Owners of medium-sized gardens want a lawn that stays short without weekly work. They need a robotic lawn mower that lives outdoors from spring to autumn, works alone inside a buried signal wire, leaves its clippings on the grass and returns to its dock to charge. Children, pets and garden furniture may be in its way. It must notice what it touches, and its blades must stop when someone presses stop, lifts it or tips it.

The owner sets the cutting height by hand without tools, uses a few keys and a display that are covered against rain and sun, and changes blades and battery with ordinary tools. The mower must be easy to carry and to hose down lightly.

It uses an existing dock, which it enters nose first. The dock gives 32 V DC at 1.5 A through two sprung contacts, 200 mm apart and 80 mm above the ground. The mower may arrive 15 mm off to either side.

It is a middle-priced product, so cost matters, but the mower must last for years outdoors. Processes and suppliers are open.

| Target | Value |
|---|---|
| Yearly volume | 20,000 |
| Lawn | 1000 m² |
| Mowing time per charge | 80 min |
| Battery system | 28 V class |
| Rated cutting power | 50 W |
| Cutting width | at least 160 mm |
| Cutting height | from 25 mm or lower to 50 mm or higher |
| Slope | 35% |
| Length × width × height | at most 650 × 460 × 290 mm |
| Mass | at most 10 kg |
| Blades at rest after stop, lift or tilt | within 2 s |
| Protection | IP24 |
| Safety | EN 50636-2-107 |

## Design

### What the slope and the lawn ask
I plan for 8.5 kg, a weight of 83 N. A 35% slope is 19.3°, so the mower needs 83 × 0.33 = 27.5 N to climb, plus about 8 N of rolling resistance if grass costs a tenth of the weight. That makes 35 N at the wheels. The other loads are knocks at driving speed, splashing water, and a hand on the stop button.

### Wheels that stay out of the blades' path
Two driven wheels at the rear steer by their difference in speed, and casters carry the nose. A single caster would be cheaper, but it would roll the grass flat just ahead of the blades. Two casters, 105 mm either side of the middle and 26 mm wide, run outside the 179 mm cutting circle. The disc lies 160 mm ahead of the axle.

The wheels are 190 mm across. 35 N × 0.095 m is 3.3 N m, or 1.7 N m each. A 42 mm planetary gearmotor with 100:1 is rated for 2.5 N m and turns at 35 rpm, which gives 0.35 m/s. The driver's limit of 1.25 A allows 4.8 N m at a blocked wheel.

The wheel's middle stands 36 mm outside the inner of two 12 × 24 × 6 bearings, whose middles are 6 mm apart. With 30 N on the wheel, the outer bearing takes 30 × 36 / 6 = 180 N. Across the slope, 27.5 N at the tyre adds as much as 435 N, which makes 615 N, still under half of that size's static 1.4 kN. A sintered stainless hub with a D bore takes the torque, and the glass-filled PP wheel is moulded round it.

### Cutting without a heavy knife
A 160 × 30 × 2 mm steel bar weighs 75 g and holds about 11 J at 3500 rpm. That is a lot to put into a stone or a foot. I use three swinging blades of 35 × 18 × 0.6 mm on a nylon disc. Each weighs 2.5 g, carries about 0.9 J and folds back. A 50 W brushless motor drives the disc directly. A shield covers it, with a skirt that ends 4 mm below the blades. Ribs at 12 mm pitch under the tub's nose cover only the middle of its front, and a child's hand or foot could get in beside them or under their ends, 64 mm above the ground. So the skirt's front is itself a comb: 16 fins, 9 mm apart, span 186 mm behind the casters' swing. They rise and sink with the blades and end 16 to 56 mm above the ground. Their gaps and lower edge have to be tested with probes, above all at the highest cut, and they may hold back tall grass or break on a stone.

### Raising the cut and keeping it level
Raising the casters would be simple. But the disc sits at about half their distance from the axle, so 25 mm at the disc needs 50 mm at the casters. The disc would then tilt by 9°, which is 28 mm from front to rear. A threaded motor cup stays level, but it turns and twists its leads.

So the cup slides upright in a fixed drum and rests with two lugs on a geared cam ring. The ring turns 160° and lifts 40 mm, from 20 to 60 mm. A 25-tooth pinion drives its 50 teeth from a dial with nine settings 5 mm apart. The ramps climb at about 21°, too steep to trust to friction. A ball pressed with 9 N at 16 mm radius should hold about 0.2 N m, still to be tested, against some 0.08 N m from the cutter's weight. A rubber bellows closes the gap round the cup.

### A dry box inside a loose shell
Nearly everything electrical except the battery sits between a tub and a deck that meet on a foam cord, squeezed from 4.2 to 3 mm. The deck is ASA for sunlight; the hidden tub is PP with 30% glass for stiffness. They shrink differently. At 0.3% scatter, the 483 mm between the dowels varies by 1.45 mm either way. The front dowel therefore has a round hole, and the rear dowel and all but the front pair of screws have slots that point at it. Screws with 9 mm flanges bridge the slots. At the rear the slots give 1.7 mm either way, too little once 30 K of sun adds some 0.6 mm, so they must grow.

A fixed shell with a front bumper would miss knocks at the flanks and tail. Instead, the whole shell floats on four rubber posts, with 5 mm of travel fore and aft before buffers meet. Two magnets in the nose let the sensors tell a knock from ahead from one at a side. At 0.35 m/s the 5 mm lasts 14 ms, so the buffers must take part of the 0.5 J.

Each post stands on a sprung plunger that can rise 6 mm. A magnet on its foot opens the motors' cut-off through the tub's wall. Wheel-drop switches would need moving seals at driven axles.

### Stop, settings and carrying
The stop button is a 108 × 40 mm bar on top, hinged so that it cannot rock, with a magnet at each end. Its sensors lie under the closed deck. The dial and keypad sit under two hinged lids.

The snap sockets on the posts should let go at about 60 N each, still to be tested, and one corner cannot carry 83 N. The carrying grip is therefore part of the tub's rear. Held there, the mower hangs nose down and the tilt sensor opens the cut-off. But that sensor must allow the 35% slope, so the rear wheels could first rise about 318 × 0.33 = 105 mm with the blades running. A sprung flap in the grip must open the cut-off as soon as fingers take hold, which costs one more sensor.

### Seven cells for this dock
Eight lithium cells need 33.6 V when full, more than the dock's 32 V. Six reach only 25.2 V. Seven give 25.2 V nominal and 29.4 V full; at 3 Ah that is 76 Wh. The charger steps the dock's voltage down to 29.1 V at 1.3 A, so a charge takes at least 2.3 h. The pack has a welded flame-retardant case and meets a keyed plug as it is pushed up into its bay.

### Moulds for 20,000 a year
A thermoformed shell needs cheaper tools, but its openings must be trimmed and its post seats and buffers glued on. At this volume I injection-mould the shell and nearly all plastic pieces, with draft on the walls and slides for cross holes, recesses and undercuts. The axle housings' bearing seats are bored after moulding. Blades and charging plates are blanked, and blade screws and caster pins are cold-headed. Motors, bearings, shaft seals, cells, plugs and standard screws are bought.

### Leads, assembly and service
The cutter's leads make a sideways loop for the height travel. The charging leads stay with the shell and end in a sealed M12 plug under the tub.

The tub is filled first: switch, charging socket, pack plug, drives, casters, height unit, cutter, boards. Cam and pinion are meshed on their marks while it is open. The built-up deck follows, then dial, battery, wheels, posts and shell, with the blades last. A blade needs one screw and the battery lid six. The shell pulls off once its plug is undone.

### Check against the brief
- **Volume:** suits the chosen processes; cycle and assembly times have to be worked out. **Cost:** not costed.
- **Lawn:** to be tested. 0.35 m/s × 0.179 m is about 225 m² an hour before overlap, or 300 m² a charge.
- **80 min:** missed at full rated load, 4.2 A, where the pack lasts 43 min. Unless tests show a mean draw below 2.25 A, it must grow, to 5.6 Ah for full load.
- **28 V class:** met by the cells. **50 W:** within the motor's rating, but the effect of its 10 W of heat in the sealed box isn't worked out yet.
- **Cutting width:** met, 179 mm. **Height:** met, 20 to 60 mm.
- **Slope:** torque met straight uphill, 1.7 of 2.5 N m. In a turn one wheel may carry all 3.3 N m, above its rating but within the driver's 4.8 N m, so a stronger gearbox is needed. Grip on wet grass is to be tested.
- **Size:** met, 569 × 407 × 256 mm. **Mass:** to be weighed; the plan is 8.5 kg.
- **Blade stop:** missed in a level lift by wheels or tub, and at first in a lift by the grip; otherwise to be tested. The bridge shorts the motor's windings when the cut-off opens.
- **IP24:** to be tested. **EN 50636-2-107:** missed, for want of the flap and a drop sensor; the guard and the rest are to be tested.
- **Dock:** to be tested. Each plate reaches about 22 mm either side of its middle, so 15 mm of error and 5 mm of shell float leave only 2 mm.
- **Touch and signal wire:** to be tested; the wire's coils aren't in the model yet. **Years outdoors:** not shown; wear of motors, cells and seals must be estimated and tested.

Weak spots that stay open:
- The blades leave 114 mm uncut beside a wall.
- A blocked wheel can load the gearbox to nearly twice its rating; the stronger one must bear 4.8 N m in an endurance test.
- The deck's last two screws stand 144 mm apart, so the leak test must watch the rear seal.
- Most deck screws need a slim driver beside the deck's wall.
- The charging plates forgive only about 7 mm in height, so the dock needs level ground.
- No buffer ends the shell's float sideways; the posts alone resist there. Side buffers must hold it to the 5 mm that the dock sum assumes.
- There is no wheel-drop sensor, and the flap will notice only the grip. A level lift by the wheels or tub goes unnoticed; a drop sensor, perhaps at the casters, must be added.

The model below still lacks the flap in the grip, the drop sensor, the stronger gearboxes, the longer slots, the buffers against sideways float and the signal wire's coils, and can't be released until it has them all. Still to be worked out are a hinge and spring that leave room for fingers in a grip 19 mm deep, and a magnet whose sensor notices every hold through the tub's wall.

design.py (build123d, millimetres) builds the pieces and their assembly, and ends with product, the parts list, where each made piece names the folder of its shop programs. Its other words: bodies: what moves as one, the first standing still; joins: how the copies of a body hold; joints: a tree, each at 0 in the pose drawn; stops: copies that meet at the end of a range; loops: pins that close a linkage; couples: gears, screws, belts and cables; followers: pushed along until they touch; rolls: how it runs on the floor; springs: their two ends; cables: drawn only; order: each copy with the way it comes from, and how far; show: about six seconds of the product at work; along: threaded on before the wire is fixed; yearly: how many are made in a year; spec: the ratings, loads, sizes and flows of such a product; drives: what moves each axis. Part 1 of 4:

FILE: design.py
"""The nose points to -y; the origin is on the floor under the middle of the rear axle."""
import functools
import math

from build123d import *


# ---------------------------------------------------------------- moulding
DRAFT = 0.7  # bosses, ribs and bores
WALL_DRAFT, LEAST_DRAFT = 1.5, 0.6
SIDES = (-1, 1)
PILOT_4, CLEAR_4, BOSS_4 = 3.1, 4.4, 9  # for 3.9 thread-forming screws
PILOT_3, CLEAR_3, BOSS_3 = 2.3, 3.3, 6.6  # for 2.9 thread-forming screws

# ---------------------------------------------------------------- shell
SHELL_WALL = 3.4
SHELL_BLEND = 3.5
# Crease lines of the right half, from the middle of the nose to the middle of the tail.
SHELL_FOOT = [(0, -428, 25), (62, -423, 25), (120, -410, 25), (165, -394, 25), (194, -370, 25), (203, -333, 25), (203, -280, 25), (203, -224, 25), (197, -216, 25),
              (197, -165, 25), (197, -118, 25), (197, -80, 25), (183, -42, 25), (182, 15, 25), (178, 72, 25), (158, 130, 25), (0, 148, 25)]
SHELL_SKIRT = [(0, -426, 66), (61, -421, 66), (119, -408, 66), (164, -392, 68), (192, -368, 74), (201, -333, 85), (201, -288, 96), (200, -241, 107), (194, -232, 101),
               (194, -170, 101), (194, -118, 101), (194, -80, 101), (180, -42, 101), (179, 15, 101), (175, 71, 101), (155, 127, 101), (0, 145, 101)]
SHELL_BAND = [(0, -423, 113), (60, -418, 113), (116, -405, 113), (156, -388, 113), (177, -364, 114), (184, -330, 119), (185, -292, 127), (185, -252, 137), (164, -226, 112),
              (169, -170, 110), (175, -118, 108), (178, -78, 110), (177, -42, 125), (176, 15, 125), (172, 70, 125), (153, 125, 125), (0, 143, 125)]
SHELL_FLANK = [(0, -402, 149), (52, -398, 149), (92, -389, 147), (116, -378, 141), (126, -360, 140), (133, -332, 144), (140, -282, 152), (148, -232, 162), (156, -219, 144),
               (164, -169, 147), (172, -118, 152), (175, -84, 180), (173, -52, 198), (171, 0, 205), (164, 60, 190), (148, 122, 162), (0, 141, 166)]
SHELL_HOOD = [(0, -398, 155), (48, -393, 155), (84, -383, 156), (103, -373, 157), (112, -355, 165), (118, -322, 177), (124, -280, 190), (131, -238, 202), (133, -226, 205),
              (143, -172, 216), (151, -118, 220), (156, -83, 218), (168, -61, 211), (162, -5, 220), (155, 58, 213), (130, 117, 190), (0, 134, 192)]
SHELL_RIM = [(0, -375, 171), (33, -374, 172), (65, -372, 173), (70, -360, 177), (75, -348, 180), (86, -320, 187), (98, -283, 197), (109, -243, 205), (112, -231, 207),
             (123, -174, 216), (132, -118, 224), (136, -75, 229), (112, -33, 238), (104, 15, 239), (96, 72, 234), (92.5, 114, 208), (0, 119, 208)]
SHELL_LIP = [(0, -366, 168), (30, -366, 168), (58, -366, 170), (63, -356, 173), (67, -344, 175), (77, -317, 180), (89, -281, 190), (100, -241, 198), (103, -229, 200),
             (115, -173, 208), (125, -119, 216), (125, -86, 217), (103, -46, 227), (97, 15, 229), (90, 68, 228), (87.5, 109, 203), (0, 114, 202)]
SHELL_BREAKS = (2, 7, 8, 11, 12, 14, 15)  # stations where a crease line may turn a corner
WELL, WELL_T, WELL_Z = [(112, -42), (104, 15), (98, 66), (96, 96)], 2, 200  # the wall that hangs from each fin, between deck and wheel; its lower edge
SKIRT_Z, SILL_Z, TAIL_Z, FENDER_END_Y = 35, 42, 148, -221
ARCH_Z, ARCH_OPENING_R = 101, 92
ARCH = [(124, 123), (158, 129), (186, 117), (193, 88)]  # x and radius of the arch's three facets: one rises out of the hood, the band falls outward, and the side
PLATE_X, PLATE_Y, PLATE_Z, PLATE_TURN, PLATE_LEAN = 100, -411.2, 81, 13, 3.5  # floor of the recess for a charging plate
HOLDER_W, HOLDER_H, HOLDER_R, HOLDER_T = 52, 23, 5, 3.4
PLATE_W, PLATE_H, PLATE_R, PLATE_T = 46, 17, 3, 1
PLATE_PAD, STUD_L, THIN_NUT = 3.4, 16, 2.7  # wall behind the holder; the stud, and the nut that holds it
STUD_FLANGE_D, STUD_FLANGE_T = 6.5, 1  # ISO 13918, type PT
BUFFER_HALF, BUFFER_Z, CLIP_AT = 42, 128, (8, -392)  # wall in the nose that ends the shell's float; screw of the charging leads' clip
SIDE_BUFFER_X, SIDE_BUFFER_Y, SIDE_BUFFER_Z, SIDE_BUFFER_T = 132, -188, 182, 2.6  # the deck's side buffers: outer edge, middle, top and thickness
BUFFER_WEB_X, BUFFER_WEB_Z = (118, 122), 160  # inner edges of the shell's webs ahead of them and behind them, and their lower edge

# ---------------------------------------------------------------- deck
DECK_WALL = 2.8
SPLIT_Z, DECK_FLANGE_T, RIM_W, DECK_LUG_D = 135, 3, 4.8, 12  # where deck and tub meet
HULL = [(62, -363), (122, -152), (124, -116), (107, -62), (107, 70), (86, 101)]  # right half of the sealed outline
DECK_TOP, DECK_BLEND = 222, 4
# Crease lines of the right half, from the front corner to the rear one: the shoulder, the top's edge, and the bed of the spine, which is level from side to side.
DECK_SHOULDER = [(60, -361, 155), (81.3, -290, 166), (93, -248, 177), (108.7, -192, 188), (120, -152, 194), (122, -116, 196), (120, -109, 198),
                 (104, -61, 200), (99, -9, 198), (94, 38, 194), (92, 70, 180), (80, 97, 168)]
DECK_EDGE = [(54, -357, 168), (75, -290, 176), (87, -248, 187), (102, -192, 198), (111, -150, 204), (119, -116, 208), (118, -110, 211),
             (103, -59, 217), (96, -9, 218), (89, 38, 217), (83, 70, 209), (74, 93, 197)]
DECK_BED = [(42, *DECK_EDGE[0][1:]), *((x, y, z) for x, (_, y, z) in zip((58, 64, 70, 75), DECK_EDGE[1:])), (75, -134, 209), (75, -126, 221),
            (75, -66, DECK_TOP), (74, -9, DECK_TOP), (71, 38, 219), (67, 70, 211), (62, 87, 202)]
WEDGE, CONSOLE_FROM = 5, 8  # the stations where the wedge behind the panels rises, and where the deck begins to fall away beside the rear lid
WEDGE_SEAM, SEAM_SIZE = [(76, -78), (103, -111)], (1.6, 0.6)  # the seam across the wedge's top; its width and depth
CONSOLE_HALF, CONSOLE_Y, CONSOLE_FOOT = 58, (-30, 82), 194  # it carries the keypad, under the rear lid
PANELS = [(-287, -252, 62, 70, 78), (-245, -196, 66, 81, 92), (-189, -154, 69, 95, 101)]  # y front, y rear, x inner, x outer at the front and at the rear
PANEL_RISE = (3.5, 1.5)
LEDGE_W, LEDGE_Y, LEDGE_Z = 96, (-123, -107), 240
RAIN_AT, RAIN_Z, RAIN_BOSS = [(-90, -69), (-90, -80)], 220, 6

# ---------------------------------------------------------------- spine, lids and stop button
SPINE_WALL = 2.5
# y; half width and height of the lower crease; of the upper crease; height of the crown
SPINE = [(-362, 48, 165, 37, 175, 177), (-306, 60, 181, 47, 200, 203), (-260, 66, 197, 54, 217, 222), (-195, 70, 213, 58, 233, 239), (-128, 72, 222, 60, 241, 248),
         (-65, 73, 228, 60, 245, 252), (-10, 73, 230, 60, 247, 254), (45, 71, 229, 58, 246, 252), (100, 67, 224, 54, 240, 245)]
CAP_BOW_Y, CAP_FRONT = -130, [(224, 150), (223, 174), (205, 192), (175, 222)]  # centre of the bowed front; its radii and heights
CAP_CORNER_X, CAP_CORNER_R, CAP_FLARE = (47, 46, 36, 44), 14, 42  # the front's half width at those heights; its corners; how its cheeks spread
CAP_END_Y, LABEL_HALF, LABEL_END_Y = -309, 41, -288
LAMP_Y, LAMP_W, LAMP_L, LAMP_Z = -321, 42, 8, 196
LAMP_SEAL_Z, SEAL_RECESS = 174.5, 0.8  # seat of the light guide's O-ring; depth of the seats for 1 mm O-rings under screws
FRAME_Y = (-124, -9)
REAR_LID_END = [(94, 190), (93, 222), (78, 248)]
REAR_LID_SKIRT = [(FRAME_Y[1] - 3, DECK_TOP + 0.6), (38, 220), (72, 212)]  # its lower edge follows the deck down
GAP, FRONT_LID_GAP = 0.8, 4.2
FRONT_HINGE, REAR_HINGE, TRUNNION_D, TRUNNION_L = (-300.5, 197), (-18, 244.5), 5, 10
FRONT_LID_OPEN, REAR_LID_OPEN = 100, 121  # both lie far enough past their hinges to stay open on a slope
LID_TAIL_X, LID_TAIL_T, LID_TAIL_TIP = 43.6, 3, (-17.5, -12)  # the tails on which the open front lid stops; the tip's y and z from the hinge
SCOOP = [(31, -125), (22, -168), (25, 254.5)]  # half width at the rear and at the front, with their y; half width and height of its mouth
TAB_HALF, TAB_R, TAB_RECESS_Y, TROUGH_Z = 39, 10, -29, 243.5
STOP_W, STOP_ENDS, STOP_CORNER_R, STOP_Z = 108, (-95, -55), 3, 241  # the button's width, front and rear, corners and lower edge
STOP_TOP, STOP_SAG, STOP_LEAN = 255.5, 1.5, 2  # height of its middle; its all but flat top falls by 1.5 to the chamfers, and leans forward with the spine
STOP_CHAMFER = [(44, STOP_TOP - STOP_SAG), (53, 249)]
STOP_Y = -74  # where its springs and magnets stand
STOP_HINGE, STOP_TURN = (-35, STOP_Z), 6  # the button swings on two arms under the frame, and its middle sinks by 4
STOP_ARM_X, STOP_ARM_T, STOP_CRADLE_X, STOP_FOOT = 53.4, 3, 47, (-57, -12)  # the foot's y and z from the hinge
STOP_MAGNET_X, STOP_MAGNET_Z, STOP_MAGNET_L = 43, 227, 10  # one at each end, so that the button trips wherever it is hit
STOP_SPRING_X, STOP_SPIGOT_D, STOP_SEAT_Z = 28, 7.6, (222.5, 251)
CATCHES, CATCH_L, CATCH_POCKET = [(0, -182, 220), (0, 73, 226)], 3, 3.2  # where each lid rests on the deck, held by two magnets
FRAME_SCREWS = [(s * x, y, z) for s in SIDES for x, y, z in ((60, -113, 221.6), (30, -43, DECK_TOP + 0.3))]
CAP_SCREWS = [(s * 29, -324, 173) for s in SIDES]

# ---------------------------------------------------------------- drive wheels
WHEEL_R, TYRE_X, LUG_H, LUGS = 95, (134, 176), 4.5, 26
AXLE_Z = WHEEL_R
RIM_R, RIM_WALL = 85.5, 3.6
WEB_X, SPOKE_X, SPOKE_PAIRS = (160, 163.6), 178, 5
RING_R, RING_X, RING_SCREW_R = (70, 81), 180, 75.5
HUB_X, HUB_AF, HUB_FLOOR, HUB_SCREW_D, HUB_LIP, HUB_CAP_R = (141, 170), 20, 3, 5.5, 1.8, 15
SHAFT_D, SHAFT_FLAT = 12, 11  # gearmotor's output
GEAR_FACE_X, GEARMOTOR_D, GEARBOX_L, WHEEL_MOTOR_L, GEAR_PCD = 114, 42, 44, 56, 35
HOUSING_W, HOUSING_T, HOUSING_SCREW, HOUSING_L = 62, 4, 24, 17

# ---------------------------------------------------------------- tub
TUB_WALL = 3.2
FLOOR_Z, SUMP_Z, SUMP_Y = 105, 47, -50  # inside faces of the floor over the disc and of the drive bay
GROOVE_W, GROOVE_DEPTH, SEAL_W, SEAL_H = 5.4, 3, 5, 4.2
DECK_SCREWS = [(s * x, y) for s in SIDES for x, y in ((34, -372.5), (89.5, -301), (114, -215), (132.5, -135), (116.5, -48), (116.5, 48), (72, 110.5))]
GATE_PADS = [(s * (max(DECK_SCREWS)[0] + 3), max(DECK_SCREWS)[1]) for s in SIDES]  # flats on the widest lugs
DOWELS, DOWEL_D = [(0, DECK_SCREWS[0][1]), (0, DECK_SCREWS[-1][1])], 5  # the front one locates the deck, the rear one keeps it from turning
DECK_SCATTER, DECK_SLOT_STEP = 0.003, 0.5  # share of a length by which deck and tub may differ either way; the steps in which the deck's slots grow
SCREW_FLANGE_D, SCREW_FLANGE_T = 9, 0.8  # the deck screws' flanges bridge the slots
BAY_W, BAY_Y, BAY_Z = 145.4, (-26.2, 58.2), 69
BAY_SCREWS = [(s * x, y) for s in SIDES for x, y in ((42, BAY_Y[0] - 14), (BAY_W / 2 + 14, sum(BAY_Y) / 2), (42, BAY_Y[1] + 14))]
SWITCH_Z = 86
GRIP_HALF, GRIP_Y, GRIP_Z = 55, 130, 113  # the carrying grip at the rear: half its width, its lip, and that lip's lower edge
CHARGE_AT, VENT_AT = (0, -290), (45, -285)
PACK_PLUG_AT, PACK_PLUG_NOSE, PACK_PLUG_EAR = (18, 50.8), (15, 5), (15, 6)  # the plug in the bay's roof; its nose; x and height of its ears

# ---------------------------------------------------------------- casters
CASTER_AT, CASTER_R, CASTER_W, CASTER_TRAIL = (105, -338), 36, 26, 20
STEM_D, STEM_Z, FORK_Z, CASTER_SEAT_Z = 8, 77, 92, 94
CASTER_AXLE_D, FORK_GAP, FORK_T = 6, 29, 4
CASTER_HUB_W, CASTER_BEARING, AXLE_SHIM_T = 28, (13, 5), 0.5  # 686 bearings, outside and width; a shim keeps each off the fork

# ---------------------------------------------------------------- cutter and height unit
CUTTER_Y, CUT_Z, CUT_TRAVEL = -160, 40, 20  # drawn at the middle height
BLADE_L, BLADE_W, BLADE_T, BLADE_EYE, BLADE_PIVOT_R, BLADE_BEVEL = 35, 18, 0.6, 9.5, 64, 20
DISC_R, DISC_T, DISC_Z, HUB_SCREW_R = 75, 3, 1.2, 14
SHIELD_R, SHIELD_Z, SHIELD_T, SHIELD_EDGE_Z, SHIELD_PEG = 100, 24, 3, -4, (0, 17)  # the skirt ends below the blades
GUARD_SLOTS, GUARD_PITCH, GUARD_GAP, GUARD_DEPTH = 15, 12.2, 9, 8  # slots in the skirt's front, and how far the fins between them stand out
CUP_D, CUP_Z, CUP_TOP, CUP_WALL, LUG_Z, LUG_R = 62, 27, 128, 2.6, 126, 2.5  # heights over the blades
CUTTER_MOTOR_D, CUTTER_MOTOR_L, CUTTER_PCD, CUTTER_SHAFT_D = 52, 60, 36, 8
DRUM_TOP, DRUM_FLANGE_R, DRUM_SCREW_R, DRUM_D = 193, 68, 62, 70.6
KEY_W, KEY_R, STUB_D, STUB_L = 7.4, 34, 10, 25  # root of the cup's wider lug; the pinion's stub
BEAD_R, BEAD_W, BEAD_H, BEAD_GAP = (28, 49.8), 2.8, 3, 2.25  # sealing beads of the bellows' two flanges, and the gap that they are squeezed to
MODULE, CAM_TEETH, PINION_TEETH, GEAR_Z = 2, 50, 25, (110.5, 118.4)
CAM_R, CAM_FLANGE_R, CAM_TURN = (35.6, 39.2), 57, 80
DIAL_Y = CUTTER_Y - MODULE * (CAM_TEETH + PINION_TEETH) / 2
DIAL_R, DIAL_Z, DIAL_STEPS, DETENT_R, DIAL_STEM_D = 23, 201, 9, 16, 10
DIAL_TURN = CAM_TURN * CAM_TEETH / PINION_TEETH
DIAL_STOP_D, DIAL_STOP_R = 5, DIAL_R + 2.9

# ---------------------------------------------------------------- shell posts
POSTS = [(s * x, y) for x, y in ((118.7, -250), (114.5, 101)) for s in SIDES]  # each stands equally far from the tub's wall
PLUNGER_D, POST_LIFT, POST_SLEEVE_Z = 11, 6, 112
POST_Z, POST_L, POST_D, POST_BORE, BALL_Z, BALL_D = SPLIT_Z + 3, 30, 19, 10, 180, 10
SOCKET_Z, SOCKET_T, SOCKET_EAR, SOCKET_THROAT, FINGERS, FINGER_T = 184.7, 2.4, 12, 8.4, 6, 1.6
SHELL_FLOAT = 5
POST_TILT = round(math.degrees(math.asin(SHELL_FLOAT / (BALL_Z - POST_Z - POST_L / 2))), 1)
MAGNET_D, MAGNET_L = 10, 10
BUMP_MAGNETS, BUMP_SENSOR = [(s * 58, -377, 142) for s in SIDES], (44, -16)  # each lies aslant of its sensor, so that the pair tells front from left and right
FOOT_T, FOOT_REACH, FOOT_W, LIFT_MAGNET_X, LIFT_MAGNET_Z = 3, 24.4, 20, 17.6, 111  # measured from the post toward the tub

# ---------------------------------------------------------------- battery and boards
CELLS, CELL_D, CELL_L, CELL_PITCH, PACK_Y = 7, 18.4, 65, 19.8, 10
CELL_CAP_D, CELL_RING = 8, (17.5, 11, 0.3)  # the plus cap; outside, bore and thickness of the insulating ring round it
SPACER_D, SPACER_T, SPACER_LIP, LINK_T = 21.6, 8, 1.2, 0.2
PACK_WALL, PACK_ROOM = 1.6, [(70.4, -23.9), (70.4, 43.9), (53, 43.9), (53, 56)]  # right half; the rear corners leave room for two fingers
PACK_FLOOR_Z, PACK_TOP_Z = BAY_Z - PACK_WALL - SPACER_D - 0.2, BAY_Z - PACK_WALL
PACK_Z = PACK_FLOOR_Z + SPACER_D / 2
MODULE_HALF, MODULE_Y = 35, (45.4, 46.6)  # the protection module's board
PCB_T = 1.6
MAIN_AT, MAIN_SIZE, MAIN_HOLES = (0, -13, 126), (150, 118), [(x, y) for x in (-66, 0, 66) for y in (-52, 52)]
NOSE_AT, NOSE_SIZE, NOSE_HOLES = (0, -333, 138), (104, 40), [(s * 24, 12) for s in SIDES]
CHARGER_AT, CHARGER_SIZE, CHARGER_HOLES = (-37, -287, 120), (66, 44), [(s * 29, -s * 17) for s in SIDES]
KEYPAD_AT, KEYPAD_SIZE, KEYPAD_HOLES = (0, -6, 209), (100, 156), [(s * 44, y) for s in SIDES for y in (-56, 6, 70)]
LIFT_X, LIFT_Z, LIFT_SIZE, LIFT_HOLES = 44.6, 107.7, (30, 22), [(-2, s * 6.5) for s in SIDES]  # the sensor lies 6 under its magnet's middle
KEYS, KEY_D = [(x, y) for x in (-22, 0, 22) for y in (38, 58)], 12
DISPLAY_Y, DISPLAY_SIZE = 6, (56, 24, 6)
# Middles of the sockets, in each board's own x and y.
MAIN_PLUGS = {"battery": (30, 51), "switch": (-30, 51), "right motor": (-68, 16), "left motor": (68, 16), "cutter": (18, -51), "cutter halls": (42, -51), "charge": (-48, -51),
              "nose": (-23, -51), "keypad": (0, 36), "lift 1": (-68, -30), "lift 2": (68, -30), "lift 3": (-68, 37), "lift 4": (68, 37)}
CHARGER_PLUGS = {"dock": (-28.5, -11), "main": (14, -16.5)}
NOSE_PLUG, LIFT_PLUG, KEYPAD_PLUG, RAIN_PLUG = (-16, 1), (-10.5, 0), (0, -24), (-36, -44)


# ================================================================ shapes that many pieces share
def peg(d, z0, z1, at=(0, 0), draft=DRAFT):
    """A drafted round boss or core pin, d across at z0 and narrowing toward z1."""
    base = Plane((*at[:2], z0), z_dir=(0, 0, math.copysign(1, z1 - z0)))
    h = abs(z1 - z0)
    return Solid.make_cone(d / 2, d / 2 - h * math.tan(math.radians(draft)), h, base) if draft else Solid.make_cylinder(d / 2, h, base)


def rod(d, z0, z1, at=(0, 0)):
    return peg(d, z0, z1, at, 0)


def slab(x0, x1, y0, y1, z0, z1):
    return Solid.make_box(abs(x1 - x0), abs(y1 - y0), abs(z1 - z0), Plane((min(x0, x1), min(y0, y1), min(z0, z1))))


def polygon(points):
    return Face(Wire.make_polygon(points))


def turned(profile, angle=360):
    """A profile of (radius, z) turned about z."""
    return Solid.revolve(polygon([(r, 0, z) for r, z in profile]), angle, Axis.Z)


def across(profile, x0=-250, x1=250):
    """A side view of (y, z) drawn across the mower."""
    return Solid.extrude(polygon([(x0, y, z) for y, z in profile]), (x1 - x0, 0, 0))


def mirrored(half):
    """The whole outline of a right half, anticlockwise from the nose."""
    return [*half, *((-p[0], *p[1:]) for p in reversed(half) if p[0])]


def grown(outline, by):
    """An anticlockwise outline moved outward."""
    points, out = [Vector(*p[:2]) for p in outline], []
    for a, b, c in zip(points[-1:] + points, points, points[1:] + points[:1]):
        m, n = ((q - p).normalized().cross(Vector(0, 0, 1)) for p, q in ((a, b), (b, c)))
        out.append(tuple(b + (m + n) * (by / (1 + m.dot(n))))[:2])
    return out


def level(outline, z):
    return [(p[0], p[1], z) for p in outline]


def oblong(x0, x1, y0, y1):
    return [(x0, y0), (x1, y0), (x1, y1), (x0, y1)]


def facet(a, b, c, d):
    """The face between four corners: flat where they lie in a plane, else ruled."""
    if abs((b - a).cross(c - a).normalized().dot(d - a)) < 1e-7:
        return polygon([a, b, c, d])
    return Face.make_surface_from_curves(Edge.make_line(a, b), Edge.make_line(d, c))


def closed(faces):
    return Solid(Shell(faces)).fix()


def faceted(rings):
    """A solid through closed rings of corners. A ring that isn't level is closed across, from its right half to its left."""
    rings = [[Vector(p) for p in ring] for ring in rings]
    n = len(rings[0])
    faces = [facet(a[k - 1], a[k], b[k], b[k - 1]) for a, b in zip(rings, rings[1:]) for k in range(n)]
    for ring in (rings[0], rings[-1]):
        flat = max(p.Z for p in ring) - min(p.Z for p in ring) < 1e-7
        faces += [polygon(ring)] if flat else [facet(ring[k], ring[k + 1], ring[-k - 2], ring[-k - 1]) for k in range(n // 2 - 1)]
    return closed(faces)


def drafted(outline, z0, z1, draft=WALL_DRAFT, r=0):
    """A drafted prism: the outline at z0, narrowing toward z1, its corners rounded by r."""
    shrink = abs(z1 - z0) * math.tan(math.radians(draft))
    ends = [(outline, z0, r), (grown(outline, -shrink), z1, max(r - shrink, 0.3))]
    if not r:
        return faceted([level(o, z) for o, z, _ in ends])
    wires = [Wire.make_polygon(level(o, z)) for o, z, _ in ends]
    return Solid.make_loft([w.fillet_2d(e[2], w.vertices()) for w, e in zip(wires, ends)], ruled=True)


def rib(a, b, t, z0, z1, draft=DRAFT):
    """A drafted rib from a to b, t thick at z0."""
    a, b = Vector(*a[:2]), Vector(*b[:2])
    side = (b - a).normalized().cross(Vector(0, 0, t / 2))
    return drafted([tuple(p) for p in (a + side, b + side, b - side, a - side)], z0, z1, draft)


def polar(r, angle):
    return r * math.cos(math.radians(angle)), r * math.sin(math.radians(angle))


def swung(hinge_at, point, angle):
    """Where a point, given in y and z from a hinge across the mower, lies once it has turned."""
    along, up = polar(point[0], angle), polar(point[1], angle + 90)
    return hinge_at[0] + along[0] + up[0], hinge_at[1] + along[1] + up[1]


def joined(first, *rest):
    return first.fuse(*rest).solid()


def ways(ring, k, sharp):
    """The tangents with which a crease line comes to station k and leaves it."""
    a, b = ring[k] - ring[k - 1], ring[(k + 1) % len(ring)] - ring[k]
    if sharp is True or sharp == "if it turns" and a.get_angle(b) > 20:
        return a, b
    way = (a.normalized() * b.length + b.normalized() * a.length).normalized()
    return (way * a.length, way * b.length) if sharp else (way * (2 * a.length * b.length / (a.length + b.length)),) * 2


def poles(ring, k, sharp):
    """The four poles of a crease line from station k - 1 to station k."""
    return [ring[k - 1], ring[k - 1] + ways(ring, k - 1, sharp((k - 1) % len(ring)))[1] / 3, ring[k] - ways(ring, k, sharp(k))[0] / 3, ring[k]]


def blended(ring, toward, width):
    """Where the blend on a crease line runs out, on the way to the next one."""
    return [p + (q - p) * min(width / (q - p).length, 0.4) for p, q in zip(ring, toward)]


def inset(rings, wall, sharp):
    """Crease lines moved in, so that all faces between them lie one wall further in."""
    out = []
    for i, ring in enumerate(rings):
        out.append([])
        for k, point in enumerate(ring):
            rises = [rings[j + 1][k] - rings[j][k] for j in (i - 1, i) if 0 <= j < len(rings) - 1]
            normals = [way.cross(rise).normalized() for way in ways(ring, k, sharp(k)) for rise in rises]
            move = Vector()
            for _ in range(25):
                move -= sum((n * (n.dot(move) + wall) for n in normals), Vector()) / len(normals)
            out[-1].append(point + move)
    return out


def trunnion(y, z, x0, x1, d=TRUNNION_D):
    return Solid.make_cylinder(d / 2, abs(x1 - x0), Plane((min(x0, x1), y, z), x_dir=(0, 1, 0), z_dir=(1, 0, 0)))


# ================================================================ shell
def shell_corner(k):
    return "if it turns" if min(k, 2 * len(SHELL_FOOT) - 2 - k) in SHELL_BREAKS else False


def hood(depth):
    """Nose, fenders, sills, hood and tail as one body, depth under the outside; the outside itself has blends on its creases."""
    rings = [[Vector(p) for p in mirrored(half)] for half in (SHELL_FOOT, SHELL_SKIRT, SHELL_BAND, SHELL_FLANK, SHELL_HOOD, SHELL_RIM, SHELL_LIP)]
    count = len(rings[0])
    lip = rings[-1]
    if depth:
        room, rings = (inset(rings, d, shell_corner) for d in (SHELL_WALL, depth))
        rings[0] = [Vector(p.X, p.Y, SHELL_FOOT[0][2] - depth) for p in rings[0]]
        rings[-1] = lip = [b + (b - a) * 0.4 + Vector(0, 0, (SHELL_WALL - depth) / 10) for a, b in zip(*room[-2:])]
    middle = Vector(0, -130, 250 if depth else 140)  # what lies under the outside runs up through the opening, past the lip's edge
    rings.append([middle + Vector(p.X, p.Y - middle.Y) * (0.93 if depth else 0.99) for p in lip])
    strips = [[a, b] for a, b in zip(rings, rings[1:])]
    breaks = [k for k in range(count) if shell_corner(k)]
    spans = [[k % count for k in range(a, b + 1)] for a, b in zip(breaks, breaks[1:] + [breaks[0] + count])]

    def curve(ring, span):
        tangents = [ways(ring, k, shell_corner(k))[k == span[0]] for k in span]
        return Edge.make_spline([ring[k] for k in span], tangents, parameters=list(range(len(span))), scale=False)

    faces = [Face(Wire([curve(ring, span) for span in spans])) for ring in (rings[0], rings[-1])]
    for i in () if depth else (2, 4):
        before, after = (blended(rings[i], rings[j], SHELL_BLEND) for j in (i - 1, i + 1))
        strips[i - 1][1], strips[i][0] = before, after
        faces += [Face.make_bezier_surface([poles(ring, k, shell_corner) for ring in (before, rings[i], after)]) for k in range(count)]
    return closed(faces + [Face.make_surface_from_curves(curve(a, span), curve(b, span)) for a, b in strips for span in spans])


def arch(depth, side):
    """A wheel arch: turned over the axle, straight below it."""
    half = grown([(ARCH[0][0], 0), (ARCH[-1][0], 0), *ARCH[::-1]], -depth)[:1:-1]
    top = Solid.revolve(polygon([(side * x, -r, ARCH_Z) for x, r in [(half[0][0], 0), *half, (half[-1][0], 0)]]), -180, Axis((0, 0, ARCH_Z), (1, 0, 0)))
    plan = polygon([(side * x, y, ARCH_Z) for x, y in [*((x, -r) for x, r in half), *half[::-1]]])
    return joined(top, Solid.extrude(plan, (0, 0, SHELL_FOOT[0][2] - depth + 2 - ARCH_Z)))


@functools.cache
def shell_body(depth):
    return joined(hood(depth), *(arch(depth, s) for s in SIDES))


def plate_place(side):
    """Floor of a charging plate's recess: z points out of the nose."""
    return Pos(side * PLATE_X, PLATE_Y, PLATE_Z) * Rot(0, 0, side * PLATE_TURN) * Rot(90 - PLATE_LEAN, 0, 0)


def centred(w, h):
    return oblong(-w / 2, w / 2, -h / 2, h / 2)


def plate_recess(side, depth):
    """Recess and stud hole of a charging plate. Both open straight ahead, the way that their slide draws out."""
    w, h, spread = HOLDER_W / 2 + 0.2, HOLDER_H / 2 + 0.2, lambda angle: depth * math.tan(math.radians(angle))
    inward, outward = -side * (w + spread(PLATE_TURN + 1.5)), side * (w + spread(1))
    mouth = oblong(min(inward, outward), max(inward, outward), -h - spread(PLATE_LEAN + 1.5), h + spread(1))
    wires = [Wire.make_polygon(level(outline, z)) for outline, z in ((centred(2 * w, 2 * h), 0), (mouth, depth))]
    recess = plate_place(side) * Solid.make_loft([wire.fillet_2d(HOLDER_R + 0.2, wire.vertices()) for wire in wires], ruled=True)
    return joined(recess, Pos((plate_place(side) * Pos(0, 0, -PLATE_PAD / 2)).position) * Rot(90, 0, 0) * peg(6.2, 4, -3, draft=1))


def under_shell():
    """All that lies under the shell's lower edge: skirt, sill, wheel opening and tail."""
    r = ARCH_OPENING_R
    tip, mouth = (math.sqrt(r ** 2 - (TAIL_Z - ARCH_Z) ** 2), TAIL_Z), (-math.sqrt(r ** 2 - 5 ** 2), ARCH_Z + 5)
    with BuildPart() as room:
        with BuildSketch(Plane.YZ):
            with BuildLine():
                Polyline(tip, (200, TAIL_Z), (200, 0), (-480, 0), (-480, SKIRT_Z), (FENDER_END_Y - 1, SKIRT_Z), (FENDER_END_Y + 1, SILL_Z), (-r - 3, SILL_Z), mouth)
                ThreePointArc(mouth, (0, ARCH_Z + r), tip)
            make_face()
        extrude(amount=250, both=True)
    return room.solid()


def post_place(x, y):
    """A post's axis; x points squarely at the tub's wall."""
    (x0, y0), (x1, y1) = HULL[:2] if y < 0 else HULL[-2:]
    return Pos(x, y) * Rot(0, 0, math.degrees(math.atan2(x1 - x0, math.copysign(1, x) * (y0 - y1))))


POST_PLACES = [post_place(*at) for at in POSTS]
SOCKET_SCREWS = [tuple((place * Pos(0, s * SOCKET_EAR)).position)[:2] for place in POST_PLACES for s in SIDES]
SOCKET_TOP = SOCKET_Z + SOCKET_T
BUFFER_Y = DOWELS[0][1] - DECK_LUG_D / 2 - SHELL_FLOAT


def ball_seat(at):
    """A stub in the shell that centres the socket and rests on the post's ball."""
    r, lean = BALL_D / 2 - 0.05, math.tan(math.radians(LEAST_DRAFT)) * (230 - BALL_Z)
    cone = [(x, BALL_Z + (BALL_D / 2 - x * 0.6) / 0.8) for x in (2.4, 3.8)]
    return Pos(*at) * turned([*cone, (r, cone[1][1]), (r + lean, 230), (2.4 - lean, 230)])


def make_shell():
    with BuildPart() as shell:
        add(shell_body(0))
        add(shell_body(SHELL_WALL), mode=Mode.SUBTRACT)
        add(under_shell(), mode=Mode.SUBTRACT)
        # seats and bosses for the posts' sockets, and pockets for the bump magnets
        tubes = [*map(ball_seat, POSTS), *(peg(BOSS_3, SOCKET_TOP, 230, at, -DRAFT) for at in SOCKET_SCREWS)]
        tubes += [peg(MAGNET_D + 3.4, at[2], 230, at, -DRAFT).cut(peg(MAGNET_D + 0.4, at[2], at[2] + MAGNET_L, at, LEAST_DRAFT), peg(MAGNET_D - 1.1, at[2] + MAGNET_L, 230, at)) for at in BUMP_MAGNETS]
        # the buffer wall in the nose with the boss for the leads' clip
        wall_y = BUFFER_Y - 1.3
        buffer = joined(rib((-BUFFER_HALF, wall_y), (BUFFER_HALF, wall_y), 2.4, BUFFER_Z, 200, -LEAST_DRAFT),
                        *(rib((x, wall_y), (x, -430), 2.2, BUFFER_Z, 200, -LEAST_DRAFT) for x in (DECK_SCREWS[0][0], -DECK_SCREWS[0][0])))
        # two webs under each flank straddle a buffer on the deck, and end the float when one corner or the tail is hit
        web_ys = [SIDE_BUFFER_Y + way * (SIDE_BUFFER_T + SHELL_FLOAT + 0.3) for way in (-1, 1)]
        webs = [rib((s * x, y), (s * 190, y), SIDE_BUFFER_T, BUFFER_WEB_Z, 230, -LEAST_DRAFT) for x, y in zip(BUFFER_WEB_X, web_ys) for s in SIDES]
        well = drafted([*((x + WELL_T / 2, y) for x, y in WELL), *((x - WELL_T / 2, y) for x, y in WELL[::-1])], WELL_Z, 250, -LEAST_DRAFT)
        pads = [plate_place(s) * slab(-9, 9, -9, 50, -PLATE_PAD, 0) for s in SIDES]
        add([(feature & shell_body(SHELL_WALL / 2)).solids().sort_by(SortBy.VOLUME)[-1]
             for feature in (*tubes, buffer, *webs, peg(BOSS_3, BUFFER_Z, 200, CLIP_AT, -DRAFT), well, well.mirror(Plane.YZ), *pads)])
        add([*(peg(PILOT_3, SOCKET_TOP, SOCKET_TOP + 8, at, LEAST_DRAFT) for at in SOCKET_SCREWS), peg(PILOT_3, BUFFER_Z, BUFFER_Z + 22, CLIP_AT, LEAST_DRAFT)], mode=Mode.SUBTRACT)
        add([plate_recess(s, 6) for s in SIDES], mode=Mode.SUBTRACT)
    return shell.part


# ================================================================ deck
def height_at(line, y):
    """Height at y of a side view of (y, z)."""
    a, b = next(((a, b) for a, b in zip(line, line[1:]) if y <= b[0]), line[-2:])
    return a[1] + (b[1] - a[1]) * (y - a[0]) / (b[0] - a[0])


BED = [(y, z) for _, y, z in DECK_BED]


def deck_z(y):
    """Height of the deck's top under the spine."""
    return height_at(BED[:CONSOLE_FROM + 1], y)


def under_deck(lift=0.0):
    """All that lies under the deck's top, raised by lift."""
    return across([(-400, 100), (140, 100), (140, DECK_TOP + lift), *((y, z + lift) for y, z in BED[CONSOLE_FROM - 1:0:-1]), (-400, deck_z(-400) + lift)])


def deck_corner(first, last):
    """A crease line that flows from station first to station last, and turns corners elsewhere."""
    return lambda k: not first < min(k, 2 * len(BED) - 1 - k) < last


def deck_skin(depth):
    """The deck's walls and top, depth under the outside. Behind the panels a wedge rises to the spine; from there the top narrows and falls away."""
    on_wall = lambda wall, y: (height_at([p[::-1] for p in HULL[wall:wall + 2]], y), y)
    foot = [HULL[0], *(on_wall(0, p[1]) for p in DECK_SHOULDER[1:4]), *HULL[1:3], on_wall(2, DECK_SHOULDER[6][1]), HULL[3], *(on_wall(3, p[1]) for p in DECK_SHOULDER[8:10]), *HULL[4:]]
    rings = [[Vector(p) for p in mirrored(half)] for half in (level(foot, SPLIT_Z), DECK_SHOULDER, DECK_EDGE, DECK_BED)]
    side_view = grown([(140, height_at(BED, 140)), *BED[-2:0:-1], (-400, deck_z(-400))], -depth)[-2:0:-1]
    sunk = lambda y: (y, height_at(BED, y) - depth * math.hypot(1, height_at(BED, y) - height_at(BED, y - 1)))
    bed = [sunk(BED[0][0] + 10), *side_view, sunk(BED[-1][0])]
    rings[3] = [Vector(p) for p in mirrored([(x, *at) for (x, _, _), at in zip(DECK_BED, bed)])]
    if depth:
        _, rings[1], edge, _ = inset(rings, depth, lambda k: True)
        heights = [sunk(edge[0].Y), *bed[1:WEDGE], *((p.Y, z - depth) for p, (_, _, z) in zip(edge[WEDGE:], DECK_EDGE[WEDGE:]))]
        rings[0] = [Vector(p) for p in level(grown(mirrored(foot), -depth), SPLIT_Z - depth)]
        rings[2] = [Vector(p) for p in mirrored([(p.X, *at) for p, at in zip(edge, heights)])]
    on_side, on_top, on_bed = (deck_corner(first, last) for first, last in ((WEDGE + 2, len(BED) - 2), (WEDGE + 2, len(BED) - 1), (CONSOLE_FROM, len(BED) - 1)))
    foot, shoulder, edge, inner = zip(rings, (on_side, on_side, on_top, on_bed))
    before, after = ((blended(edge[0], ring, DECK_BLEND), on_top) for ring in (rings[1], rings[3]))
    strips = [(foot, shoulder), (shoulder, edge), (edge, inner)] if depth else [(foot, shoulder), (shoulder, before), (before, edge, after), (after, inner)]

    def patch(lines, k):
        rows = [poles(ring, k, sharp) for ring, sharp in lines]
        straight = len(lines) == 2 and all(sharp(k) and sharp((k - 1) % len(ring)) for ring, sharp in lines)
        return facet(rows[0][0], rows[0][3], rows[1][3], rows[1][0]) if straight else Face.make_bezier_surface(rows)

    faces = [patch(lines, k) for lines in strips for k in range(2 * len(BED))]
    return closed([polygon(rings[0]), *faces, *(patch((inner, (rings[3][::-1], on_bed)), k) for k in range(1, len(BED)))])


@functools.cache
def deck_body(depth):
    """The deck with its stepped panels, its ledge, the dial's plinth and the keypad's console, depth under the outside."""
    panels = []
    for front, rear, inner, outer_front, outer_rear in PANELS:
        plan = grown([(inner, front), (outer_front, front), (outer_rear, rear), (inner, rear)], -depth * 0.6)
        low = [Vector(x, y, deck_z(y) - depth - 1.5) for x, y in grown(plan, 1)]
        high = [Vector(x, y, deck_z(y) - depth + PANEL_RISE[k > 1]) for k, (x, y) in enumerate(grown(plan, -1.2))]
        panel = closed([facet(*low), facet(*high), *(facet(low[k - 1], low[k], high[k], high[k - 1]) for k in range(4))])
        panels += [panel, panel.mirror(Plane.YZ)]
    ledge = drafted(grown(oblong(-LEDGE_W / 2, LEDGE_W / 2, *LEDGE_Y), -depth), LEDGE_Z - depth, 212 - depth, -WALL_DRAFT)
    plinth = peg(2 * (DIAL_R + 6 - depth), DIAL_Z - depth, 181.5 - depth, (0, DIAL_Y), -3)
    console = drafted(grown(oblong(-CONSOLE_HALF, CONSOLE_HALF, *CONSOLE_Y), -depth), DECK_TOP - depth, CONSOLE_FOOT - depth, -WALL_DRAFT, 7 - depth)
    return joined(deck_skin(depth), *panels, ledge, plinth, console)


def cradles():
    """Where the trunnions of the lids and the stop button lie: y and z of the hinge, and the middle of the cradle."""
    return [(*at, s * x) for at, x in ((FRONT_HINGE, LABEL_HALF - 7.2), (REAR_HINGE, TAB_HALF + 6.2), (STOP_HINGE, STOP_CRADLE_X)) for s in SIDES]


def board_holes(at, holes):
    return [(at[0] + x, at[1] + y) for x, y in holes]


STOP_SPRINGS = [(s * STOP_SPRING_X, STOP_Y) for s in SIDES]
DETENT_AT = (0, DIAL_Y - DETENT_R)


def deck_holes():
    """All that passes through the deck's top."""
    return [*(rod(CLEAR_3, at[2] + 1, at[2] - 8, at) for at in FRAME_SCREWS + CAP_SCREWS), *(rod(4.2, RAIN_Z + 1, RAIN_Z - 8, at) for at in RAIN_AT),
            *(rod(KEY_D + 0.8, DECK_TOP + 1, DECK_TOP - 4, at) for at in KEYS), rod(DIAL_STEM_D + 0.4, DIAL_Z + 1, DIAL_Z - 12, (0, DIAL_Y)),
            *(rod(5.4, at[2] + 1, at[2] - SEAL_RECESS, at) for at in FRAME_SCREWS + CAP_SCREWS), *(rod(6.4, RAIN_Z + 1, RAIN_Z - SEAL_RECESS, at) for at in RAIN_AT),
            rod(4.4, LAMP_SEAL_Z, 165, (0, LAMP_Y)), rod(6.3, LAMP_SEAL_Z, LAMP_SEAL_Z + 3, (0, LAMP_Y)), slab(-25, 25, DISPLAY_Y - 9, DISPLAY_Y + 9, DECK_TOP - 4, DECK_TOP + 1)]


def make_deck():
    hull = mirrored(HULL)
    with BuildPart() as deck:
        add(deck_body(0))
        seam = rib(*WEDGE_SEAM, SEAM_SIZE[0], DECK_TOP - 12, DECK_TOP + 2, -WALL_DRAFT).cut(Pos(0, 0, -SEAM_SIZE[1]) * deck_skin(0)).solid()
        add([seam, seam.mirror(Plane.YZ)], mode=Mode.SUBTRACT)
        # sealing flange with its screw lugs, and the straight front that the shell's buffer meets
        with BuildSketch(Plane.XY.offset(SPLIT_Z)):
            Polygon(*grown(hull, RIM_W), align=None)
            with Locations(*DECK_SCREWS, *DOWELS):
                Circle(DECK_LUG_D / 2)
            with Locations(DOWELS[0]):
                Rectangle(2 * abs(DECK_SCREWS[0][0]), DECK_LUG_D)
            with Locations(*GATE_PADS):
                Rectangle(6, 8)
        extrude(amount=DECK_FLANGE_T)
        add([rib((s * 100, SIDE_BUFFER_Y), (s * SIDE_BUFFER_X, SIDE_BUFFER_Y), SIDE_BUFFER_T, SIDE_BUFFER_Z, SPLIT_Z, -LEAST_DRAFT) for s in SIDES])
        add(deck_body(DECK_WALL), mode=Mode.SUBTRACT)
        # round holes at the front dowel; behind it, slots that point at it and grow with their distance, as deck and tub shrink unequally
        with BuildSketch(Plane.XY.offset(SPLIT_Z)):
            for places, width in ((DECK_SCREWS, CLEAR_4), (DOWELS, DOWEL_D + 0.4)):
                for at in places:
                    way = Vector(at) - Vector(DOWELS[0])
                    travel = DECK_SLOT_STEP * round(2 * DECK_SCATTER * way.length / DECK_SLOT_STEP)
                    with Locations(at):
                        if travel:
                            SlotCenterToCenter(travel, width, rotation=math.degrees(math.atan2(way.Y, way.X)))
                        else:
                            Circle(width / 2)
        extrude(amount=DECK_FLANGE_T, mode=Mode.SUBTRACT)
        # seats for the light guide's O-ring, the spine's screws and the rain electrodes
        add(peg(10, LAMP_SEAL_Z + 2.4, 168, (0, LAMP_Y), 0))
        add([peg(8.4, at[2], at[2] - 5, at, -2) for at in FRAME_SCREWS + CAP_SCREWS] + [peg(9, RAIN_Z, RAIN_Z - RAIN_BOSS, at, 0) for at in RAIN_AT])
        # cradles for the trunnions
        for y, z, x in cradles():
            add(drafted(oblong(x - 1.3, x + 1.3, y - 5, y + 5), z, deck_z(y) - 2, -DRAFT))
            add(trunnion(y, z, x - 3, x + 3, TRUNNION_D + 0.4), mode=Mode.SUBTRACT)
        # stops for the front lid's tails and the button's feet, and seats for its springs
        (tail_y, tail_z), (foot_y, foot_z) = swung(FRONT_HINGE, LID_TAIL_TIP, FRONT_LID_OPEN), swung(STOP_HINGE, STOP_FOOT, STOP_TURN)
        add([rib((s * LID_TAIL_X, tail_y + 0.05), (s * LID_TAIL_X, tail_y + 12), 3.6, tail_z + 2.5, deck_z(tail_y) - 1, -DRAFT) for s in SIDES])
        add([rib((s * STOP_ARM_X, foot_y - 4), (s * STOP_ARM_X, foot_y + 4), 3.6, foot_z, deck_z(foot_y) - 1, -DRAFT) for s in SIDES])
        with Locations(*STOP_SPRINGS):
            add([peg(STOP_SPIGOT_D + 4, STOP_SEAT_Z[0], DECK_TOP - 2, draft=-DRAFT), peg(STOP_SPIGOT_D, DECK_TOP, STOP_SEAT_Z[0] + 9, draft=2)])
            add(peg(3.8, DECK_TOP - 4, STOP_SEAT_Z[0] + 7, draft=2), mode=Mode.SUBTRACT)
        # bosses for the keypad board
        foot, holes = KEYPAD_AT[2] + PCB_T, board_holes(KEYPAD_AT, KEYPAD_HOLES)
        add([peg(BOSS_3, foot, deck_z(p[1]) - 0.9, p, -DRAFT) for p in holes])
        add([peg(PILOT_3, foot, deck_z(p[1]) - 2.6, p, LEAST_DRAFT) for p in holes], mode=Mode.SUBTRACT)
        # rests for the lids, with their magnets' pockets
        for x, y, z in CATCHES:
            add(peg(9.4, z, deck_z(y) - 1.4, (x, y), -DRAFT))
            add([peg(6.3, z, z - CATCH_POCKET, (x, y), LEAST_DRAFT), peg(5.4, deck_z(y) - 4, z - CATCH_POCKET - 2.3, (x, y))], mode=Mode.SUBTRACT)
        # bearing, seal seat, detent pocket and end stop of the height dial
        add([peg(DIAL_STEM_D + 7.6, DIAL_Z - 1, DIAL_Z - 7, (0, DIAL_Y)), peg(9.4, DIAL_Z - 1, DIAL_Z - 16, DETENT_AT), peg(DIAL_STOP_D, DIAL_Z - 1, DIAL_Z + 4, (0, DIAL_Y + DIAL_STOP_R))])
        add([rod(DIAL_STEM_D + 3.3, DIAL_Z + 1, DIAL_Z - 2.6, (0, DIAL_Y)), peg(5.4, DIAL_Z, DIAL_Z - 13.5, DETENT_AT, LEAST_DRAFT)], mode=Mode.SUBTRACT)
        add([*deck_holes(), peg(DIAL_STEM_D + 3, DIAL_Z - 7, DIAL_Z - 5, (0, DIAL_Y), 35)], mode=Mode.SUBTRACT)  # with a funnel for the pinion's stem
    return deck.part


# ================================================================ spine, lids and stop button
@functools.cache
def spine_body(depth):
    """The spine from cap to rear lid, depth under the outside."""
    sections = []
    for k, (y, x_low, z_low, x_top, z_top, crown) in enumerate(SPINE):
        a, b = SPINE[max(k - 1, 0)], SPINE[min(k + 1, len(SPINE) - 1)]
        drop = depth * math.hypot(1, (b[5] - a[5]) / (b[0] - a[0]))
        side = [(x_low - depth + (z_low - 140) * 0.035, 140 - depth), (x_low - depth, z_low - 0.3 * drop), (x_top - 0.65 * depth, z_top - 0.93 * drop)]
        right, left = ([Vector(s * x, y, z) for x, z in side] for s in (1, -1))
        lines = [Edge.make_line(p, q) for p, q in zip(left[::-1] + right, (left[::-1] + right)[1:])]
        sections.append(Wire([*lines, Edge.make_three_point_arc(right[2], (0, y, crown - drop), left[2])]))
    return Solid.make_loft(sections)


def above(outline, depth=0.0, z=225, draft=WALL_DRAFT):
    """A tall drafted prism whose outline, moved in by depth, lies at height z."""
    return drafted(grown(outline, (z - 130) * math.tan(math.radians(draft)) - depth), 130, 275, draft)

def cap_outline(r, z, half):
    """A level section of the cap's front: the bow, two corners still to be rounded, and the cheeks."""
    y = CAP_BOW_Y - math.sqrt(r ** 2 - half ** 2)
    right, left = ([Vector(s * half, y, z), Vector(s * (half + 100 * math.tan(math.radians(CAP_FLARE))), y + 100, z)] for s in (1, -1))
    return Wire([Edge.make_three_point_arc(left[0], (0, CAP_BOW_Y - r, z), right[0]), Edge.make_line(*right), Edge.make_line(right[1], left[1]), Edge.make_line(*left[::-1])])


def cap_body(depth):
    front = grown([(0, 120), (CAP_FRONT[0][0] + 1, 120), *CAP_FRONT, (0, CAP_FRONT[-1][1])], -depth)[1:-1]
    outlines = [cap_outline(r, z, half - 0.8 * depth) for (r, z), half in zip(front, (CAP_CORNER_X[0] + 1, *CAP_CORNER_X))]
    bow = Solid.make_loft([wire.fillet_2d(CAP_CORNER_R - depth, wire.vertices().sort_by(Axis.Y)[:2]) for wire in outlines], ruled=True)
    plan = mirrored([(90, -380), (90, CAP_END_Y), (LABEL_HALF, CAP_END_Y), (LABEL_HALF, LABEL_END_Y)])
    return ((spine_body(depth) & bow).solid() & above(plan, depth, 192, 1)).solid()


def hinge_notch(y, z, x0, x1):
    """A notch over a trunnion, open downward."""
    r = TRUNNION_D / 2 + 0.2
    return joined(trunnion(y, z, x0, x1, 2 * r), across([(y - r, z), (y - r - 1, z - 40), (y + r + 1, z - 40), (y + r, z)], min(x0, x1), max(x0, x1)))


def cap_notches():
    """For the front lid's trunnions and tails."""
    slots = [rib((s * LID_TAIL_X, CAP_END_Y - 3.5), (s * LID_TAIL_X, CAP_END_Y + 3), LID_TAIL_T + 1.2, LID_TAIL_TOP[0][1] + 0.2, 160, -1) for s in SIDES]
    return [*(hinge_notch(*FRONT_HINGE, s * (LABEL_HALF - 5.4), s * (LABEL_HALF + 1)) for s in SIDES), *slots]


def frame_notches():
    return [hinge_notch(*REAR_HINGE, s * TAB_HALF, s * (TAB_HALF + 9)) for s in SIDES]


def lamp_window(clear=0.0):
    return drafted(centred(LAMP_W + 2 * clear, LAMP_L + 2 * clear), LAMP_Z + 6, LAMP_Z - 10, 0, LAMP_L / 2 - 0.1 + clear).moved(Pos(0, LAMP_Y))


def make_spine_cap():
    with BuildPart() as cap:
        add(cap_body(0))
        # the wall is thicker round the hinge
        pads = [rib((s * (LABEL_HALF - 2.2), CAP_END_Y - 4), (s * (LABEL_HALF - 2.2), LABEL_END_Y), 4, 170, 220, -LEAST_DRAFT) for s in SIDES]
        add(cap_body(SPINE_WALL).cut(*pads), mode=Mode.SUBTRACT)
        add(under_deck(0.3), mode=Mode.SUBTRACT)
        # screw bosses and hinge notches
        add([(peg(BOSS_3, at[2], 215, at, -DRAFT) & cap_body(1)).solid() for at in CAP_SCREWS])
        add([peg(PILOT_3, at[2], at[2] + 17, at, LEAST_DRAFT) for at in CAP_SCREWS], mode=Mode.SUBTRACT)
        add(cap_notches(), mode=Mode.SUBTRACT)
        # field for the label, lamp window, and the grooves in the lower edge
        add(drafted(oblong(-36, 36, -312, -293), 190, 220, -1, 4).cut(spine_body(0.5)), mode=Mode.SUBTRACT)
        add(lamp_window(0.1), mode=Mode.SUBTRACT)
        with Locations((0, CAP_BOW_Y)):
            with PolarLocations(CAP_FRONT[1][0] + 0.9, 17, -97.2, 15.3):
                add(drafted(centred(2.4, 1.2), 166, 178, -1), mode=Mode.SUBTRACT)
    return cap.part


def make_lamp_lens():
    """The window in the cap, with a light guide down to the lamp on the nose board."""
    with BuildPart() as lens:
        add((lamp_window() & spine_body(0.2)).solid().cut(spine_body(SPINE_WALL + 0.5)))
        add(peg(4.4, LAMP_Z - 1.8, NOSE_AT[2] + 6, (0, LAMP_Y), LEAST_DRAFT))
    return lens.part


def button_opening(grow, z):
    return drafted(grown(oblong(-STOP_W / 2, STOP_W / 2, *STOP_ENDS), GAP + grow), z, 270, -1, STOP_CORNER_R + grow)


def frame_body(depth):
    """The spine's middle: a recess in front for the deck's ledge, a rim round the stop button, a trough behind it, and a recess for the rear lid's hinge."""
    front, rear = LEDGE_W / 2 + 2, TAB_HALF + 1
    plan = mirrored([(front, LEDGE_Y[1] + 2.4), (front, FRAME_Y[0]), (90, FRAME_Y[0]), (90, FRAME_Y[1]), (rear, FRAME_Y[1]), (rear, TAB_RECESS_Y)])
    trough = drafted(grown(oblong(-rear + 2, rear - 2, STOP_Y, TAB_RECESS_Y + 4), depth), TROUGH_Z - depth, 270, -20)
    return (spine_body(depth) & above(plan, depth, 230, 1)).solid().cut(button_opening(depth, TROUGH_Z - depth), trough).solid()


def make_spine_frame():
    y, z = STOP_HINGE
    with BuildPart() as frame:
        add(frame_body(0))
        add(frame_body(SPINE_WALL), mode=Mode.SUBTRACT)
        add([under_deck(0.3), button_opening(-0.3, STOP_Z - 1)], mode=Mode.SUBTRACT)
        # screw bosses, hinge notches, and the lugs over the button's trunnions
        add([(peg(BOSS_3, at[2], 260 if at[1] < STOP_Y else TROUGH_Z - 1, at, -DRAFT) & spine_body(1)).solid() for at in FRAME_SCREWS])
        add([peg(PILOT_3, at[2], at[2] + (14 if at[1] < STOP_Y else 18), at, LEAST_DRAFT) for at in FRAME_SCREWS], mode=Mode.SUBTRACT)
        add([(rib((s * STOP_CRADLE_X, y - 5), (s * STOP_CRADLE_X, y + 5), 2.6, z + 0.2, 260, -DRAFT) & spine_body(1)).solid() for s in SIDES])
        add([*frame_notches(), *(hinge_notch(y, z, s * (STOP_CRADLE_X - 3), s * (STOP_CRADLE_X + 3)) for s in SIDES)], mode=Mode.SUBTRACT)
    return frame.part


def button_body(depth):
    """A flat bar with chamfered ends."""
    (half, high), (end, low) = STOP_CHAMFER
    r, slope = (half ** 2 + STOP_SAG ** 2) / (2 * STOP_SAG), (high - low) / (end - half)
    drop, reach = depth * math.hypot(1, slope), STOP_W / 2 + 6
    inward = (drop - depth) / (slope - half / r)
    corner = (half - inward, high - drop + slope * inward)
    side = [corner, (reach, high - drop - slope * (reach - half)), (reach, STOP_Z - 20)]
    with BuildPart() as bar:
        with BuildSketch(Plane.XZ):
            with BuildLine():
                Polyline(*side, *((-x, z) for x, z in side[::-1]))
                ThreePointArc((-corner[0], corner[1]), (0, STOP_TOP - depth), corner)
            make_face()
        extrude(amount=30, both=True)
    top = Pos(0, sum(STOP_ENDS) / 2, STOP_TOP) * Rot(STOP_LEAN, 0, 0) * Pos(0, 0, -STOP_TOP) * bar.solid()
    return (drafted(grown(oblong(-STOP_W / 2, STOP_W / 2, *STOP_ENDS), -depth), STOP_Z - depth, 262, 4, STOP_CORNER_R + 0.5 - depth) & top).solid()


def make_stop_button():
    (y, z), (foot_y, foot_z), front = STOP_HINGE, STOP_FOOT, STOP_ENDS[0] - 3.5
    side_view = [(front, z), (front, z + foot_z + 4), (y + foot_y, z + foot_z), (y + foot_y + 6, z + foot_z + 1.5), (y - 20, z - 9), (y + 4, z - 4), (y + 4, z)]
    with BuildPart() as button:
        add(button_body(0))
        fillet([edge for edge in button.edges() if edge.bounding_box().min.Z > STOP_Z + 1 and edge.bounding_box().size.Y < STOP_ENDS[1] - STOP_ENDS[0] - STOP_CORNER_R], 1)
        add(button_body(2.2), mode=Mode.SUBTRACT)
        # arms with their trunnions and feet; their front ends lie under the frame's rim and hold the button down against its springs
        add([(rib((s * STOP_ARM_X, front - 2), (s * STOP_ARM_X, y + 6), STOP_ARM_T, z, z - 20) & across(side_view)).solid() for s in SIDES])
        add([trunnion(y, z, s * (STOP_CRADLE_X - 2), s * (STOP_ARM_X + 1)) for s in SIDES])
        # spring seats and the magnets' stems
        with Locations(*STOP_SPRINGS):
            add([peg(STOP_SPIGOT_D, STOP_SEAT_Z[1] + 1, STOP_SEAT_Z[1] - 7, draft=2), peg(10.8, STOP_SEAT_Z[1], STOP_TOP - 1.5, draft=-1)])
            add(peg(4, STOP_SEAT_Z[1] - 7, STOP_TOP - 3, draft=1), mode=Mode.SUBTRACT)
        seat, stems = STOP_MAGNET_Z + STOP_MAGNET_L, [(s * STOP_MAGNET_X, STOP_Y) for s in SIDES]
        add([peg(9.2, STOP_MAGNET_Z, STOP_TOP, at, -WALL_DRAFT).cut(rod(12, STOP_Z + 2, STOP_TOP + 1, at).cut(button_body(1))) for at in stems])
        with Locations(*stems):
            add([peg(6.6, STOP_MAGNET_Z, seat, draft=WALL_DRAFT), peg(5.4, seat, STOP_TOP - 4.5, draft=WALL_DRAFT)], mode=Mode.SUBTRACT)
    return button.part


def front_lid_body(depth):
    """The spine's skin with the raised finger scoop."""
    (rear_w, rear_y), (front_w, front_y), (top_w, top_z) = SCOOP
    slope = (top_z - 243.5) / (rear_y - front_y)
    rings = [[(w - depth, y, z - depth) for w, y, z in half] for half in (
        [(front_w + 3, front_y - 9, 232), (rear_w + 7, rear_y + 10, 240)], [(front_w - 1, front_y - 5, 243.5 - 5 * slope), (top_w, rear_y + 10, top_z + 10 * slope)])]
    return joined(spine_body(depth), faceted([mirrored(half) for half in rings]))


def catch_boss(at, body):
    """The boss on which a lid rests, with its magnet's pocket."""
    z = at[2]
    return (peg(9.4, z, 260, at, -DRAFT) & body).solid().cut(peg(6.3, z, z + CATCH_POCKET, at, LEAST_DRAFT), peg(5.4, z + CATCH_POCKET, z + 18, at)).solid()


LID_FRONT_Y = CAP_END_Y + 1.5 * GAP
LID_TAIL_TOP = [(LID_FRONT_Y, FRONT_HINGE[1] - 3.2), (FRONT_HINGE[0] + LID_TAIL_TIP[0] - 1, FRONT_HINGE[1] + LID_TAIL_TIP[1] + 2.6)]
